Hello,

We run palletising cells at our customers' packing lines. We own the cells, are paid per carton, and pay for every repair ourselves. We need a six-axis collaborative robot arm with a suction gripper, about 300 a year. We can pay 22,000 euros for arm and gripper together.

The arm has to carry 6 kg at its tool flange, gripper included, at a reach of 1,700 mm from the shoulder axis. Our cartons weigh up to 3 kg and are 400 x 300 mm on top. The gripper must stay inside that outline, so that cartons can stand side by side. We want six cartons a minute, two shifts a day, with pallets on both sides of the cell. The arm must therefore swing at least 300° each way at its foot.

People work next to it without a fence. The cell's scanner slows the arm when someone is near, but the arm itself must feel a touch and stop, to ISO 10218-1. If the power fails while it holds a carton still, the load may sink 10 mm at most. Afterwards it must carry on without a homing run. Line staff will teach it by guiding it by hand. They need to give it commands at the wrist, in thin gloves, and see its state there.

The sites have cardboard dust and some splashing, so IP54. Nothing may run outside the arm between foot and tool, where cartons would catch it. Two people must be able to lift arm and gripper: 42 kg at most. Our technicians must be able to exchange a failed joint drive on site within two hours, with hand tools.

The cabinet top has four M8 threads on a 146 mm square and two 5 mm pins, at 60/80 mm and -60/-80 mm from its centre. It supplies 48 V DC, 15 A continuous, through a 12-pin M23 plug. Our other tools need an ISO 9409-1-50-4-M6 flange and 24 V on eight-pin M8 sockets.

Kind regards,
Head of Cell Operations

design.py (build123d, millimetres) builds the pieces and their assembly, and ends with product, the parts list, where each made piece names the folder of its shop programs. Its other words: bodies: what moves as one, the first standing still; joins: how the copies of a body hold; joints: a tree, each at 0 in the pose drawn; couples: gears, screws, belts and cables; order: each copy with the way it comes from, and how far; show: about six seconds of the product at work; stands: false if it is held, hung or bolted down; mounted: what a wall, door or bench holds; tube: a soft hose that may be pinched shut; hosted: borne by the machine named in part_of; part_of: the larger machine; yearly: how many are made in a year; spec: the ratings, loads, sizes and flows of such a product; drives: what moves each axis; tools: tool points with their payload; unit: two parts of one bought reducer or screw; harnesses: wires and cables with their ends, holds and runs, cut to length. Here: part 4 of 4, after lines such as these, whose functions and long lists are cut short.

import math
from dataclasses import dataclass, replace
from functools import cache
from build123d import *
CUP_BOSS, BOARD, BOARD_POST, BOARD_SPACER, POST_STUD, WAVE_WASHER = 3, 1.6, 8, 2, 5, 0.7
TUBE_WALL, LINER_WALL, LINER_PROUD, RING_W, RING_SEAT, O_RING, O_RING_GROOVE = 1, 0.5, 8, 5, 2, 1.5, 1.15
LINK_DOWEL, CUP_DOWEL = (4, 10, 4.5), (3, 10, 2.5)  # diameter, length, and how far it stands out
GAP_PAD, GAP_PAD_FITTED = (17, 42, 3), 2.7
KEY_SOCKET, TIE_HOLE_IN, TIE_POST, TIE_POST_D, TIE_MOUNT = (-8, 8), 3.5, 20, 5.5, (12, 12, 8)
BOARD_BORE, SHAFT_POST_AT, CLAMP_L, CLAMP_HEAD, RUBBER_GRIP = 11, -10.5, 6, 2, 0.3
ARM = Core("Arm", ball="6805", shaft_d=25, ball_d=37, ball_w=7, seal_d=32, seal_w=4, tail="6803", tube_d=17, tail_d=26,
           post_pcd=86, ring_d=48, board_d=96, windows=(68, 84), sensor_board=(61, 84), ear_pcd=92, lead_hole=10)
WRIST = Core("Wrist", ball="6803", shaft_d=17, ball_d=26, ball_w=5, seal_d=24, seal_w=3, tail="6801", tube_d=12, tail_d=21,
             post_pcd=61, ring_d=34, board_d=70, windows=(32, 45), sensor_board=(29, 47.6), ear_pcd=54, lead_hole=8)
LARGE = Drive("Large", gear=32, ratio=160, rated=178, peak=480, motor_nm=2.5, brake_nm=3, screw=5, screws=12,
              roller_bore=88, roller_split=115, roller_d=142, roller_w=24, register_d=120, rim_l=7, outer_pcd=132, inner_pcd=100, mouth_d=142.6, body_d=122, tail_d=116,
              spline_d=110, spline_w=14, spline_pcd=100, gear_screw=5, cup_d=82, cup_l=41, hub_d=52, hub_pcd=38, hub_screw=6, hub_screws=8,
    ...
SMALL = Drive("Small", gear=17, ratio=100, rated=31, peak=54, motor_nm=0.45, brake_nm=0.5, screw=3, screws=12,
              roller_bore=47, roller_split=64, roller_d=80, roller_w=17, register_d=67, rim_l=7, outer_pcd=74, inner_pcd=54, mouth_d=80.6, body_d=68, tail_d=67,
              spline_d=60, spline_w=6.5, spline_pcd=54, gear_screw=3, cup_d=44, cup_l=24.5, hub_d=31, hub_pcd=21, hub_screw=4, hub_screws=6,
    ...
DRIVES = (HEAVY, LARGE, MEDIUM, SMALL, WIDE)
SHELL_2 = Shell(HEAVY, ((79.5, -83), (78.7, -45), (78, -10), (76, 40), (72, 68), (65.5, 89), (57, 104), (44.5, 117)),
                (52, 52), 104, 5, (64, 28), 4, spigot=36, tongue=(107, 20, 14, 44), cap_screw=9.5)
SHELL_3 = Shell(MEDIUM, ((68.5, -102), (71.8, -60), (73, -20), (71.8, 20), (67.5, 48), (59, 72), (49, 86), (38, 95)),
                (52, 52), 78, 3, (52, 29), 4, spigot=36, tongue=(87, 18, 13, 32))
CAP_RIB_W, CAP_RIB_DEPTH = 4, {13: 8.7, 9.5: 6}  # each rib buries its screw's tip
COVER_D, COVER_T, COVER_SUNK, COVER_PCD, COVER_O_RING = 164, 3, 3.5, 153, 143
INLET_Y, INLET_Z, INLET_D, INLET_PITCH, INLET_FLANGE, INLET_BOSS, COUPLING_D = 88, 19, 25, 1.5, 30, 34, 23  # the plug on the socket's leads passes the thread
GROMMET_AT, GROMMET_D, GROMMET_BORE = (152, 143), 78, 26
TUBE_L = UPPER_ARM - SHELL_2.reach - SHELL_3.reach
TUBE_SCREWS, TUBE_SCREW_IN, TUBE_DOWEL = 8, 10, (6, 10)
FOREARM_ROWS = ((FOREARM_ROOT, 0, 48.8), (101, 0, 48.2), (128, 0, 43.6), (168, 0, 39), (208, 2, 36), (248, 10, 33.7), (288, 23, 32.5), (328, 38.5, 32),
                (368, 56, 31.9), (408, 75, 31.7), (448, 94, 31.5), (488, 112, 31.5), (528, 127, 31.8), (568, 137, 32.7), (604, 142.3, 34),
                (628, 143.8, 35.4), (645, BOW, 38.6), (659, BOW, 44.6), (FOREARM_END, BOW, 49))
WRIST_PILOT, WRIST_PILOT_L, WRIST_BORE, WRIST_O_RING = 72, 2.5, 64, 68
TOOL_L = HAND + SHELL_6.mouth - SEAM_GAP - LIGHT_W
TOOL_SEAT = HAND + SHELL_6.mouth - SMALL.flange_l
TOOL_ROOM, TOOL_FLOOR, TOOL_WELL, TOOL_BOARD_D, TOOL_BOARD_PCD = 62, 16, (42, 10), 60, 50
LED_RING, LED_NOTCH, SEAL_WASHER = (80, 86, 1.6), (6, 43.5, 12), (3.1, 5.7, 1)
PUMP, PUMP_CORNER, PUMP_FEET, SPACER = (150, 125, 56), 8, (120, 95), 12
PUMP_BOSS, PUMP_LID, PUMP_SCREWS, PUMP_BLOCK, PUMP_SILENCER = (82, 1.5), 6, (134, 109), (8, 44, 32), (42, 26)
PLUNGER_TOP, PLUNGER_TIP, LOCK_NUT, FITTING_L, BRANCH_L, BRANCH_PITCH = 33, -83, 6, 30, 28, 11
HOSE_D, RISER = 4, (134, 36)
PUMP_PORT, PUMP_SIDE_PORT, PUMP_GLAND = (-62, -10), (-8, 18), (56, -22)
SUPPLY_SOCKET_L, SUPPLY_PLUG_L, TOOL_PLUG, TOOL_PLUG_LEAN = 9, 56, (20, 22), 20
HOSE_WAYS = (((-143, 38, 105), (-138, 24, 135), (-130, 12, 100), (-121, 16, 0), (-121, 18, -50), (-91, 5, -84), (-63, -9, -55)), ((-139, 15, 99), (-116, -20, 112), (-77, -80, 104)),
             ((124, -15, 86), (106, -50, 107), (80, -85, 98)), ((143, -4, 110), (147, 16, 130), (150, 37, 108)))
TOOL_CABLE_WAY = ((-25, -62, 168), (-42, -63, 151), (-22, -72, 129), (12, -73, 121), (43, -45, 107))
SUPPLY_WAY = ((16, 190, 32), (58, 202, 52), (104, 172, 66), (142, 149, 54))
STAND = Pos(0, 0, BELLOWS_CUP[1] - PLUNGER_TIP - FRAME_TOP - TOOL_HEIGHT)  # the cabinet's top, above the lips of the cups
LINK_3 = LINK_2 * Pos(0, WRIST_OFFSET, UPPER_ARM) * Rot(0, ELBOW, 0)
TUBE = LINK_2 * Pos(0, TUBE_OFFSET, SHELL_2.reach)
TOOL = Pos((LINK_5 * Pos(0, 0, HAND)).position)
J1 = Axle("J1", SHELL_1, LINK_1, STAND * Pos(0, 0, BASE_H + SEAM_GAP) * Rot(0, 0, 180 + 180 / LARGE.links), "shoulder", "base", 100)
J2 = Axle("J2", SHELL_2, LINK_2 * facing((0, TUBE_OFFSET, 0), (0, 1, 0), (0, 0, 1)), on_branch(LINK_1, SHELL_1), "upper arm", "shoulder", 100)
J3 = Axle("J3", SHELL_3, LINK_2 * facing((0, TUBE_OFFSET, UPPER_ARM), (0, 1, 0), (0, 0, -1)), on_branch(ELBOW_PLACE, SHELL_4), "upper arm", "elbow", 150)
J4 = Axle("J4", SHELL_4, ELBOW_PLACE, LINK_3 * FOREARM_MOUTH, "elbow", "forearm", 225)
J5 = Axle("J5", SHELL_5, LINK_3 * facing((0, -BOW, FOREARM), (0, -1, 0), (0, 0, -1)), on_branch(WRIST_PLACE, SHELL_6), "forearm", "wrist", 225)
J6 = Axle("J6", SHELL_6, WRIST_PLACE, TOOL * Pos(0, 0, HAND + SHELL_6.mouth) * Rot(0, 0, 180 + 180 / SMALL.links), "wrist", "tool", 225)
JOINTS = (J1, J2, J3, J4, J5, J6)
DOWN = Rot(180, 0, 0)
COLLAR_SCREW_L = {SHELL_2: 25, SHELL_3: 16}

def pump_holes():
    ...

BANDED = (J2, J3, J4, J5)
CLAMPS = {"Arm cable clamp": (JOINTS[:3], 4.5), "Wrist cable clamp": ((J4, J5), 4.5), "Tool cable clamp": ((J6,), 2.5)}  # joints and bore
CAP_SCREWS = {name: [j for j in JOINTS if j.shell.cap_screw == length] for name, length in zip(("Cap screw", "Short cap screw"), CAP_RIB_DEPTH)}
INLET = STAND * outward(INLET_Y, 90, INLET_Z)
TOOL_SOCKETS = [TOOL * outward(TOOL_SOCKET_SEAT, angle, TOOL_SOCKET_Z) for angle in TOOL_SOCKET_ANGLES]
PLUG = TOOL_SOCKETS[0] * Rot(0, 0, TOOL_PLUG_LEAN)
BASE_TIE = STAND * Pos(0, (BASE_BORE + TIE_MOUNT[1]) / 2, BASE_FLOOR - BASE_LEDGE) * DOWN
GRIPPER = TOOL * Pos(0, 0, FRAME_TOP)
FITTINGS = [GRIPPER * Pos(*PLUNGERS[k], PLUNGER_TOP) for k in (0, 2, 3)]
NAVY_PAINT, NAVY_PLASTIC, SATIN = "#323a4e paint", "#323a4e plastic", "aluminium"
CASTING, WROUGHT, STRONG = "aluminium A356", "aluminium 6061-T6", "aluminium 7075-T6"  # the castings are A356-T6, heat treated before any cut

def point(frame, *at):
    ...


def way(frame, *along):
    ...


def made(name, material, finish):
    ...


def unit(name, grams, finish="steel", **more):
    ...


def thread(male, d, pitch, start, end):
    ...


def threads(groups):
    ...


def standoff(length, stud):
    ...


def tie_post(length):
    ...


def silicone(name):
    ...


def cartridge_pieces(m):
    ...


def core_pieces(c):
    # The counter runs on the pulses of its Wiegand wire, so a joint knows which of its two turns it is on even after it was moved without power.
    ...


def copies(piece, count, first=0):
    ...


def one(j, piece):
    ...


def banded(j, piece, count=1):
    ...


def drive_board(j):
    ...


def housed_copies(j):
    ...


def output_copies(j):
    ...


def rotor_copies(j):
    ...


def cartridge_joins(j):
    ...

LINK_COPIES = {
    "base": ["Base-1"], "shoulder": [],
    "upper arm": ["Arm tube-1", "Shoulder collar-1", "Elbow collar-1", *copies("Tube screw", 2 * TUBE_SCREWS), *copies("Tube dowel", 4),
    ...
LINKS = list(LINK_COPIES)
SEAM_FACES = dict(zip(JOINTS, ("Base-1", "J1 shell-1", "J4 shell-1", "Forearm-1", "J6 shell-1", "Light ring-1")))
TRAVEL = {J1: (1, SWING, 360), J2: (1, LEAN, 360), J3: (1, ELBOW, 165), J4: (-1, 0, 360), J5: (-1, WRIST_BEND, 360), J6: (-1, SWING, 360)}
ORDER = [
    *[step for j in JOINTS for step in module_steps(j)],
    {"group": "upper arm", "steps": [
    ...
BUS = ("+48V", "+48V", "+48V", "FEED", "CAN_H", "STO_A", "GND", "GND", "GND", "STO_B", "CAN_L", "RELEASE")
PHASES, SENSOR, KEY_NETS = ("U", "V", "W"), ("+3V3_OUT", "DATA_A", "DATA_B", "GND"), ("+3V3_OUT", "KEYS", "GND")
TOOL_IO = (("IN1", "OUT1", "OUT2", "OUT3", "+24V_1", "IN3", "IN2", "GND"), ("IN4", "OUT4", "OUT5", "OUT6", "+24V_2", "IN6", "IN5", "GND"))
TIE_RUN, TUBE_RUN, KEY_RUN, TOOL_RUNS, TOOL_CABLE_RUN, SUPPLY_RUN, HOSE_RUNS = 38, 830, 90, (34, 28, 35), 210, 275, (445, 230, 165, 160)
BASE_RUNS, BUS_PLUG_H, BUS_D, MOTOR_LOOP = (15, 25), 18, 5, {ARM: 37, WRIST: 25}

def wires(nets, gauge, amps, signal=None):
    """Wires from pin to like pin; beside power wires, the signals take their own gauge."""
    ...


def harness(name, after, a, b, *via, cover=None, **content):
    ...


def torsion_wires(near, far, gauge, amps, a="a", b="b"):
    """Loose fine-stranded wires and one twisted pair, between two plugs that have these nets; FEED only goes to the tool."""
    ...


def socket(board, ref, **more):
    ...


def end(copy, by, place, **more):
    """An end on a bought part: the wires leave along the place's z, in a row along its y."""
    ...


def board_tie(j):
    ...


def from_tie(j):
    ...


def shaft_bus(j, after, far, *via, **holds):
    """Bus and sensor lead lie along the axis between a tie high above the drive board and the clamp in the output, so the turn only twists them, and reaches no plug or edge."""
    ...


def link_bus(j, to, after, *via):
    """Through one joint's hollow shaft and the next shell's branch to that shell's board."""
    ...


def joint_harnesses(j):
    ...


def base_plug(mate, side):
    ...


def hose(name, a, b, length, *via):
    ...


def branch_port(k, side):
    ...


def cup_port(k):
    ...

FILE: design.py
HARNESSES = [
    *[h for j in JOINTS for h in joint_harnesses(j)],
    harness("Base leads", "Tie mount-1", end("Supply socket-1", "lead", INLET * Pos(0, 0, -SUPPLY_SOCKET_L) * DOWN, pitch=1.1), base_plug("J1 bus.b", 1), BASE_RUNS[0], "tie", BASE_RUNS[1],
            holds={"tie": {"tie": "Tie mount-1", "at": point(BASE_TIE, 0, 0, TIE_MOUNT[2] + 2), "along": [0, 1, 0]}}, **torsion_wires(BUS, BUS, 20, 5)),
    shaft_bus(J1, f"Base screw-{LARGE.links}", base_plug("Base leads.b", -1)),  # plugged from below, before the cover goes on
    link_bus(J2, J1, "@upper arm", point(J1.place, 0, 64, 14)),
    harness("Upper arm bus", "@J3 module", socket(drive_board(J2), "J2", keyed="the branch's plug is black"), socket(drive_board(J3), "J2", keyed="the branch's plug is black"),
            runs=[["a", *from_tie(J2), "low"], ["high", *from_tie(J3), "b"],
                  {"via": ["low", TUBE_RUN, point(J2.place, 0, 68, 40), point(TUBE), point(TUBE, 0, 0, TUBE_L), "high"], "cover": "braid"}],
            holds={"low": board_tie(J2), "high": board_tie(J3)}, **torsion_wires(BUS, BUS, 20, 5)),
    link_bus(J3, J4, "@J4 module"),
    link_bus(J4, J5, "@J5 module", *[point(LINK_3, 0, -bow, z) for z, bow, _ in FOREARM_ROWS[3::3]]),
    link_bus(J5, J6, "@J6 module"),
    shaft_bus(J6, None, socket("Tool board-1", "J1")),  # plugged while the tool flange is held off the wrist
    harness("Keys", "@J6 module", socket(drive_board(J6), "J7"), socket("Key board-1", "J1"), KEY_RUN, wires=wires(KEY_NETS, 28, 0.05)),
    *[harness(f"Tool socket {k + 1}", "Tool socket-2", end(f"Tool socket-{k + 1}", "lead", TOOL_SOCKETS[k] * Pos(0, 0, -7) * DOWN, pitch=0.9),
              socket("Tool board-1", f"J{k + 2}", keyed="by its length", fitted_in_place=True), TOOL_RUNS[k], wires=wires(TOOL_IO[k], 24, 1.5, 28)) for k in range(2)],
    harness("Light", "LED ring-1", end("LED ring-1", "lead", TOOL * Pos(0, sum(LED_RING[:2]) / 4, TOOL_L) * Rot(0, 0, 90) * DOWN, pitch=1), socket("Tool board-1", "J4"), TOOL_RUNS[2],
            point(TOOL, 0, SMALL.flange_d / 2 + 1.5, TOOL_SEAT - 1), point(TOOL, 0, TOOL_ROOM / 2, TOOL_SEAT - 3), wires=wires(("+24V", "LIGHT"), 28, 0.05)),
    # Outside
    harness("Gripper cable", "Tool plug-1", end("Tool socket-1", "M8 8", PLUG * Pos(-TOOL_PLUG[1], 0, TOOL_PLUG[0]) * Rot(0, -90, 0), drawn="Tool plug-1"),
            end("Vacuum unit-1", "lead", GRIPPER * Pos(*PUMP_GLAND, SPACER + PUMP[2] - PUMP_BOSS[1] + 8)), TOOL_CABLE_RUN, *[point(GRIPPER, *p) for p in TOOL_CABLE_WAY],
            cables=[{"kind": "8x0.14 cable", "d": 4.5, "from": "a", "to": "b", "amps": 0.9}]),
    hose("Feed hose", branch_port(0, 1), end("Vacuum unit-1", "fitting", GRIPPER * Pos(*PUMP_PORT, SPACER - 8) * DOWN), HOSE_RUNS[0], *HOSE_WAYS[0]),
    hose("Left hose", branch_port(0, -1), cup_port(0), HOSE_RUNS[1], *HOSE_WAYS[1]),
    hose("Front hose", branch_port(1, -1), cup_port(1), HOSE_RUNS[2], *HOSE_WAYS[2]),
    hose("Right hose", branch_port(1, 1), cup_port(2), HOSE_RUNS[3], *HOSE_WAYS[3]),
    {"name": "Supply cable", "ends": {"a": end("Supply socket-1", "M23 12", INLET * Pos(0, 0, SUPPLY_PLUG_L), drawn="Supply plug-1"),
                                      "b": {"by": "open", "at": point(STAND, *GROMMET_AT, 0), "out": [0, 0, 1]}},
     "runs": [{"via": ["a", SUPPLY_RUN, *[point(STAND, *p) for p in SUPPLY_WAY], "b"], "cover": "conduit 17"}],
     "cables": [{"kind": "12x1.0 screened cable", "d": 12, "from": "a", "to": "b", "amps": 5}]}]

product = {
    "name": "Six-axis collaborative robot arm, 6 kg, 1700 mm, with suction gripper",
    "yearly": 300,
    "pieces": {
        **made("Base", CASTING, "#c4c4be paint"), **made("Base cover", "aluminium 5052-H32", SATIN),
        **{name: piece for j in JOINTS for name, piece in {**made(f"{j.name} shell", CASTING, NAVY_PAINT), **made(f"{j.name} cap", "PC-ABS", NAVY_PLASTIC),
                                                           **made(f"{j.name} cap gasket", "foam", "black rubber")}.items()},
        **made("Arm tube", "aluminium 6063-T6", SATIN), **made("Shoulder collar", "PC-ABS", NAVY_PLASTIC), **made("Elbow collar", "PC-ABS", NAVY_PLASTIC),
        **made("Forearm", CASTING, NAVY_PAINT), **made("Tool board", "FR4", "green plastic"), **made("Key board", "FR4", "green plastic"),
        **{name: piece for m in DRIVES for name, piece in cartridge_pieces(m).items()}, **core_pieces(ARM), **core_pieces(WRIST),
        **made("Keypad", "silicone", "#2a303e plastic"), **made("Tool flange", WROUGHT, SATIN), **made("Light ring", "PC", "#f0eaff plastic"),
        **made("Heat bridge", WROUGHT, SATIN), **made("Adapter", WROUGHT, SATIN), **made("Gripper frame", "aluminium 5052-H32", "#2b2a2c paint"),
        **{name: {"bought": size} for name, size in (
            ("Cover screw", "ISO10642 M3x8"), ("Base screw", "ISO4762 M5x18"), ("Tube screw", "ISO7380 M6x12"),
            ("Shoulder collar screw", f"ISO10642 M2x{COLLAR_SCREW_L[SHELL_2]}"), ("Elbow collar screw", f"ISO10642 M2x{COLLAR_SCREW_L[SHELL_3]}"), ("Wrist screw", "ISO10642 M4x16"),
            ("Wrist dowel", "ISO2338 4x10"), ("Sensor dowel", "ISO2338 3x8"), ("Sensor board screw", "ISO4762 M2x6"), ("Drive board screw", "ISO4762 M3x6"), ("Key board screw", "TAPPING 2.2x6.5"),
            ("Tie post screw", "ISO4762 M3x8"), ("Tool board screw", "ISO4762 M2.5x8"), ("Tool flange screw", "ISO4762 M3x30"), ("Adapter dowel", "ISO2338 6x10"), ("Adapter screw", "ISO4762 M6x35"),
            ("Heat bridge screw", "ISO4762 M4x35"), ("Bridge board screw", "ISO4762 M3x8"),
            ("Vacuum unit screw", "ISO4762 M5x60"), ("Frame screw", "ISO4762 M4x25"), ("Cover O-ring", f"ORING {COVER_O_RING}x{O_RING}"), ("Wrist O-ring", f"ORING {WRIST_O_RING}x{O_RING}"))},
        **{name: unit(f"countersunk tapping screw ISO 14586 2.2 x {length}", 0.2, "stainless steel", threads=[thread(True, 2.2, -0.8, -1.2, -length)])
           for name, length in zip(CAP_SCREWS, CAP_RIB_DEPTH)},
        **{f"{name} dowel": {"bought": f"ISO2338 {size[0]}x{size[1]}"} for name, size in (("Link", LINK_DOWEL), ("Cup", CUP_DOWEL), ("Tube", TUBE_DOWEL))},
        **{f"{name} board spacer": {"bought": f"nylon spacer M{d} x {BOARD_SPACER}", "material": "PA6", "finish": "white plastic"} for name, d in (("Sensor", 2), ("Tool", 2.5))},
        **{name: silicone(f"slit silicone strain relief bush {bore} x {joints[0].drive.core.tube_bore - 1}") for name, (joints, bore) in CLAMPS.items()},
        "Board grommet": silicone(f"silicone grommet for a hole {BOARD_BORE} x {BOARD}"),
        "Gap pad": silicone("very soft silicone thermal pad {} x {} x {}, 3 W/m K".format(*GAP_PAD)),
        "Strain gauge": {"bought": "foil shear strain gauge, two grids of 1000 ohm, with leads", "material": "PET", "finish": "#c8862c plastic"},
        "Sealing washer": unit("bonded sealing washer M3", 0.1, "stainless steel"),
        "Foot washer": {"bought": "ISO7089 M8", "finish": "stainless steel"},
        "Foot bolt": {"bought": "ISO4762 M8x20", "hosted": True, "finish": "stainless steel"},
        "Board standoff": standoff(BOARD_POST, POST_STUD),
        "Tie post": tie_post(TIE_POST),
        "Tie mount": unit("self-adhesive cable tie mount 12 x 12", 0.3, "white plastic", material="PA6"),
        "Supply socket": unit("sealed M23 panel socket, 12 pins, 60 V 8 A, with leads", 60, "nickel",
                              threads=[thread(True, INLET_D, INLET_PITCH, 0, -SUPPLY_SOCKET_L), thread(True, COUPLING_D, 1, 3, 15)]),
        "Supply plug": unit("M23 cable plug, 12 pins, 60 V 8 A", 80, "nickel", threads=[thread(False, COUPLING_D, 1, 5, 15)]),
        "Grommet": unit("cable grommet 78 mm", 15, "black rubber", material="rubber"),
        "LED ring": unit("flexible LED ring 86 mm, 24 V 1 W, with leads", 3, "white plastic"),
        "Tool socket": unit("sealed M8 panel socket, 8 pins, 30 V 1.5 A, with leads", 6, "nickel", threads=[thread(True, 10, 0.75, 0, -7), thread(True, 8, 1, 2.5, 9)]),  # IEC 61076-2-104
        "Tool plug": unit("angled M8 plug, 8 pins", 10, "#3f7a45 plastic", threads=[thread(False, 8, 1, 3.5, 9)]),
        "Socket cap": unit("M8 dust cap", 1, "black plastic", threads=[thread(False, 8, 1, 3.5, 9)]),
        "Vacuum unit": unit("electric vacuum generator 24 V 20 W with release valve", 900, "#c4c0ba paint", threads=threads(pump_holes())),
        "Spacer": unit("aluminium spacer 4.5 x 12 x 12", 3, "black paint"),
        "Plunger": unit("sprung suction cup holder M16 x 1", 70, "blackened steel", threads=[thread(True, 16, 1, PLUNGER_TOP, -26), thread(False, 6, 1, PLUNGER_TOP, PLUNGER_TOP - 7)]),
        "Lock nut": unit("thin lock nut M16 x 1, 27 across flats", 18, "zinc steel", threads=[thread(False, 16, 1, 0, LOCK_NUT)]),
        "Short cup": unit("suction cup 32 mm, one fold", 5, "black rubber", material="rubber NBR"),
        "Bellows cup": unit("suction cup 35 mm, two folds", 7, "#1f7a45 plastic", material="TPU"),
        "Hose fitting": unit("straight fitting M6 for 4 mm hose", 12, "nickel", threads=[thread(True, 6, 1, 0, -5)]),
        "Screw-in branch": unit("Y fitting M6 for 4 mm hose", 6, "#20243a plastic", threads=[thread(True, 6, 1, 0, -5)]),
        "Hose branch": unit("push-in Y fitting for 4 mm hose", 5, "#20243a plastic"),
        "Riser hose": {"bought": "PU hose 4x2.5", "material": "TPU", "finish": "black rubber", "tube": HOSE_D},
    },
    "bodies": {**{link: names + [copy for j in JOINTS for copy in housed_copies(j) * (j.housed == link) + output_copies(j) * (j.output == link)] for link, names in LINK_COPIES.items()},
               **{f"{j.name} rotor": rotor_copies(j) for j in JOINTS}},
    "joins": [*[join for j in JOINTS for join in cartridge_joins(j)], ["Arm tube-1", "J2 shell-1", "glue"], ["Arm tube-1", "J3 shell-1", "glue"],
              ["Tie mount-1", "Base-1", "glue"], ["Gap pad-1", "Heat bridge-1", "glue"], ["LED ring-1", "Tool flange-1", "glue"], ["Light ring-1", "Tool flange-1", "glue"], ["Adapter dowel-1", "Adapter-1", "press"], ["Wrist dowel-1", "J5 shell-1", "press"],
              *[[*banded(j, "seam band"), SEAM_FACES[j], "press"] for j in BANDED], *[[one(j, "seam foam"), link, "glue"] for j, link in SEAM_FACES.items()],
              *[[dowel, f"J{2 + k // 2} shell-1", "press"] for k, dowel in enumerate(copies("Tube dowel", 4))],
              ["Riser hose-1", "Vacuum unit-1", "press"], ["Riser hose-1", "Hose branch-1", "press"],  # the fittings' collets grip it
              *[[cup, plunger, "press"] for cup, plunger in zip(copies("Short cup", 2) + copies("Bellows cup", 2), copies("Plunger", 4))]],
    "joints": [*[{"name": j.name, "type": "hinge", "on": LINKS[k], "moves": LINKS[k + 1], "at": point(j.frame, 0, 0, j.drive.z_roller + j.drive.roller_w / 2),
                  "axis": way(j.frame, 0, 0, sense), "range": [-travel - angle, travel - angle]} for k, (j, (sense, angle, travel)) in enumerate(TRAVEL.items())],
               *[{"name": f"{j.name} rotor", "type": "hinge", "on": j.housed, "moves": f"{j.name} rotor", "at": point(j.frame, 0, 0, j.drive.z_stack), "axis": way(j.frame, 0, 0, sense)}
                 for j, (sense, _, _) in TRAVEL.items()]],
    # The cup turns against the cam; at J1 and J2 the cup stands and the housing turns.
    "couples": [{"follows": f"{j.name} rotor", "drive": j.name, "ratio": j.drive.ratio * (1 if j in (J1, J2) else -1), "between": [one(j, "wave generator"), one(j, "flexspline")], "unit": True}
                for j in JOINTS],
    # With the arm level, 6 kg and the gripper on top ask 322 N m of J2's rated 382, and 117 of J3's 144; the rest, and up to the peak, speeds the arm up.
    "drives": [{"joint": j.name, "by": [one(j, "stator"), one(j, "rotor")], "rated": j.drive.rated, "peak": j.drive.peak, "speed": j.speed, "brake": True} for j in JOINTS],
    "tools": [{"on": "Tool flange-1", "at": point(TOOL), "payload_kg": 6}],  # in use the gripper is part of these 6 kg, not on top of them
    "harnesses": HARNESSES,
    "order": ORDER,
    "show": [{"move": {"J2": -18, "J3": -22, "J5": 40}, "seconds": 1.2},
             {"move": {"J1": -70, "J2": 0, "J3": -60, "J4": 45, "J5": 30, "J6": -90}, "seconds": 1.6},
             {"move": {"J1": -120, "J2": 14, "J3": -38, "J4": 0, "J5": 24, "J6": -210}, "seconds": 1.4},
             {"move": {"J1": -20, "J2": -18, "J3": -22, "J4": 0, "J5": 40, "J6": 160}, "seconds": 2},
             {"move": {"J1": 0, "J2": 0, "J3": 0, "J4": 0, "J5": 0, "J6": 0}, "seconds": 1.3}],
    "stands": False,
    "mounted": ["Base-1", "Grommet-1", *copies("Foot bolt", 4)],
    "part_of": "palletising cell, bolted to its cabinet",
    "spec": {"grams": 36500, "volts": 48, "watts": 720, "ip": 54, "mates": [["Tool flange-1", "PCD 50"], ["Base-1", "holes 146"]],
             # From a cup to its hose; the hoses go on to the vacuum unit, which holds the valve.
             "flows": [{"of": "air", "bar": -0.6, "in": point(p, 0, 0, PLUNGER_TIP - PLUNGER_TOP - 10), "out": point(p, 0, 0, FITTING_L - 2), "bore": 2.5} for p in FITTINGS]},
}
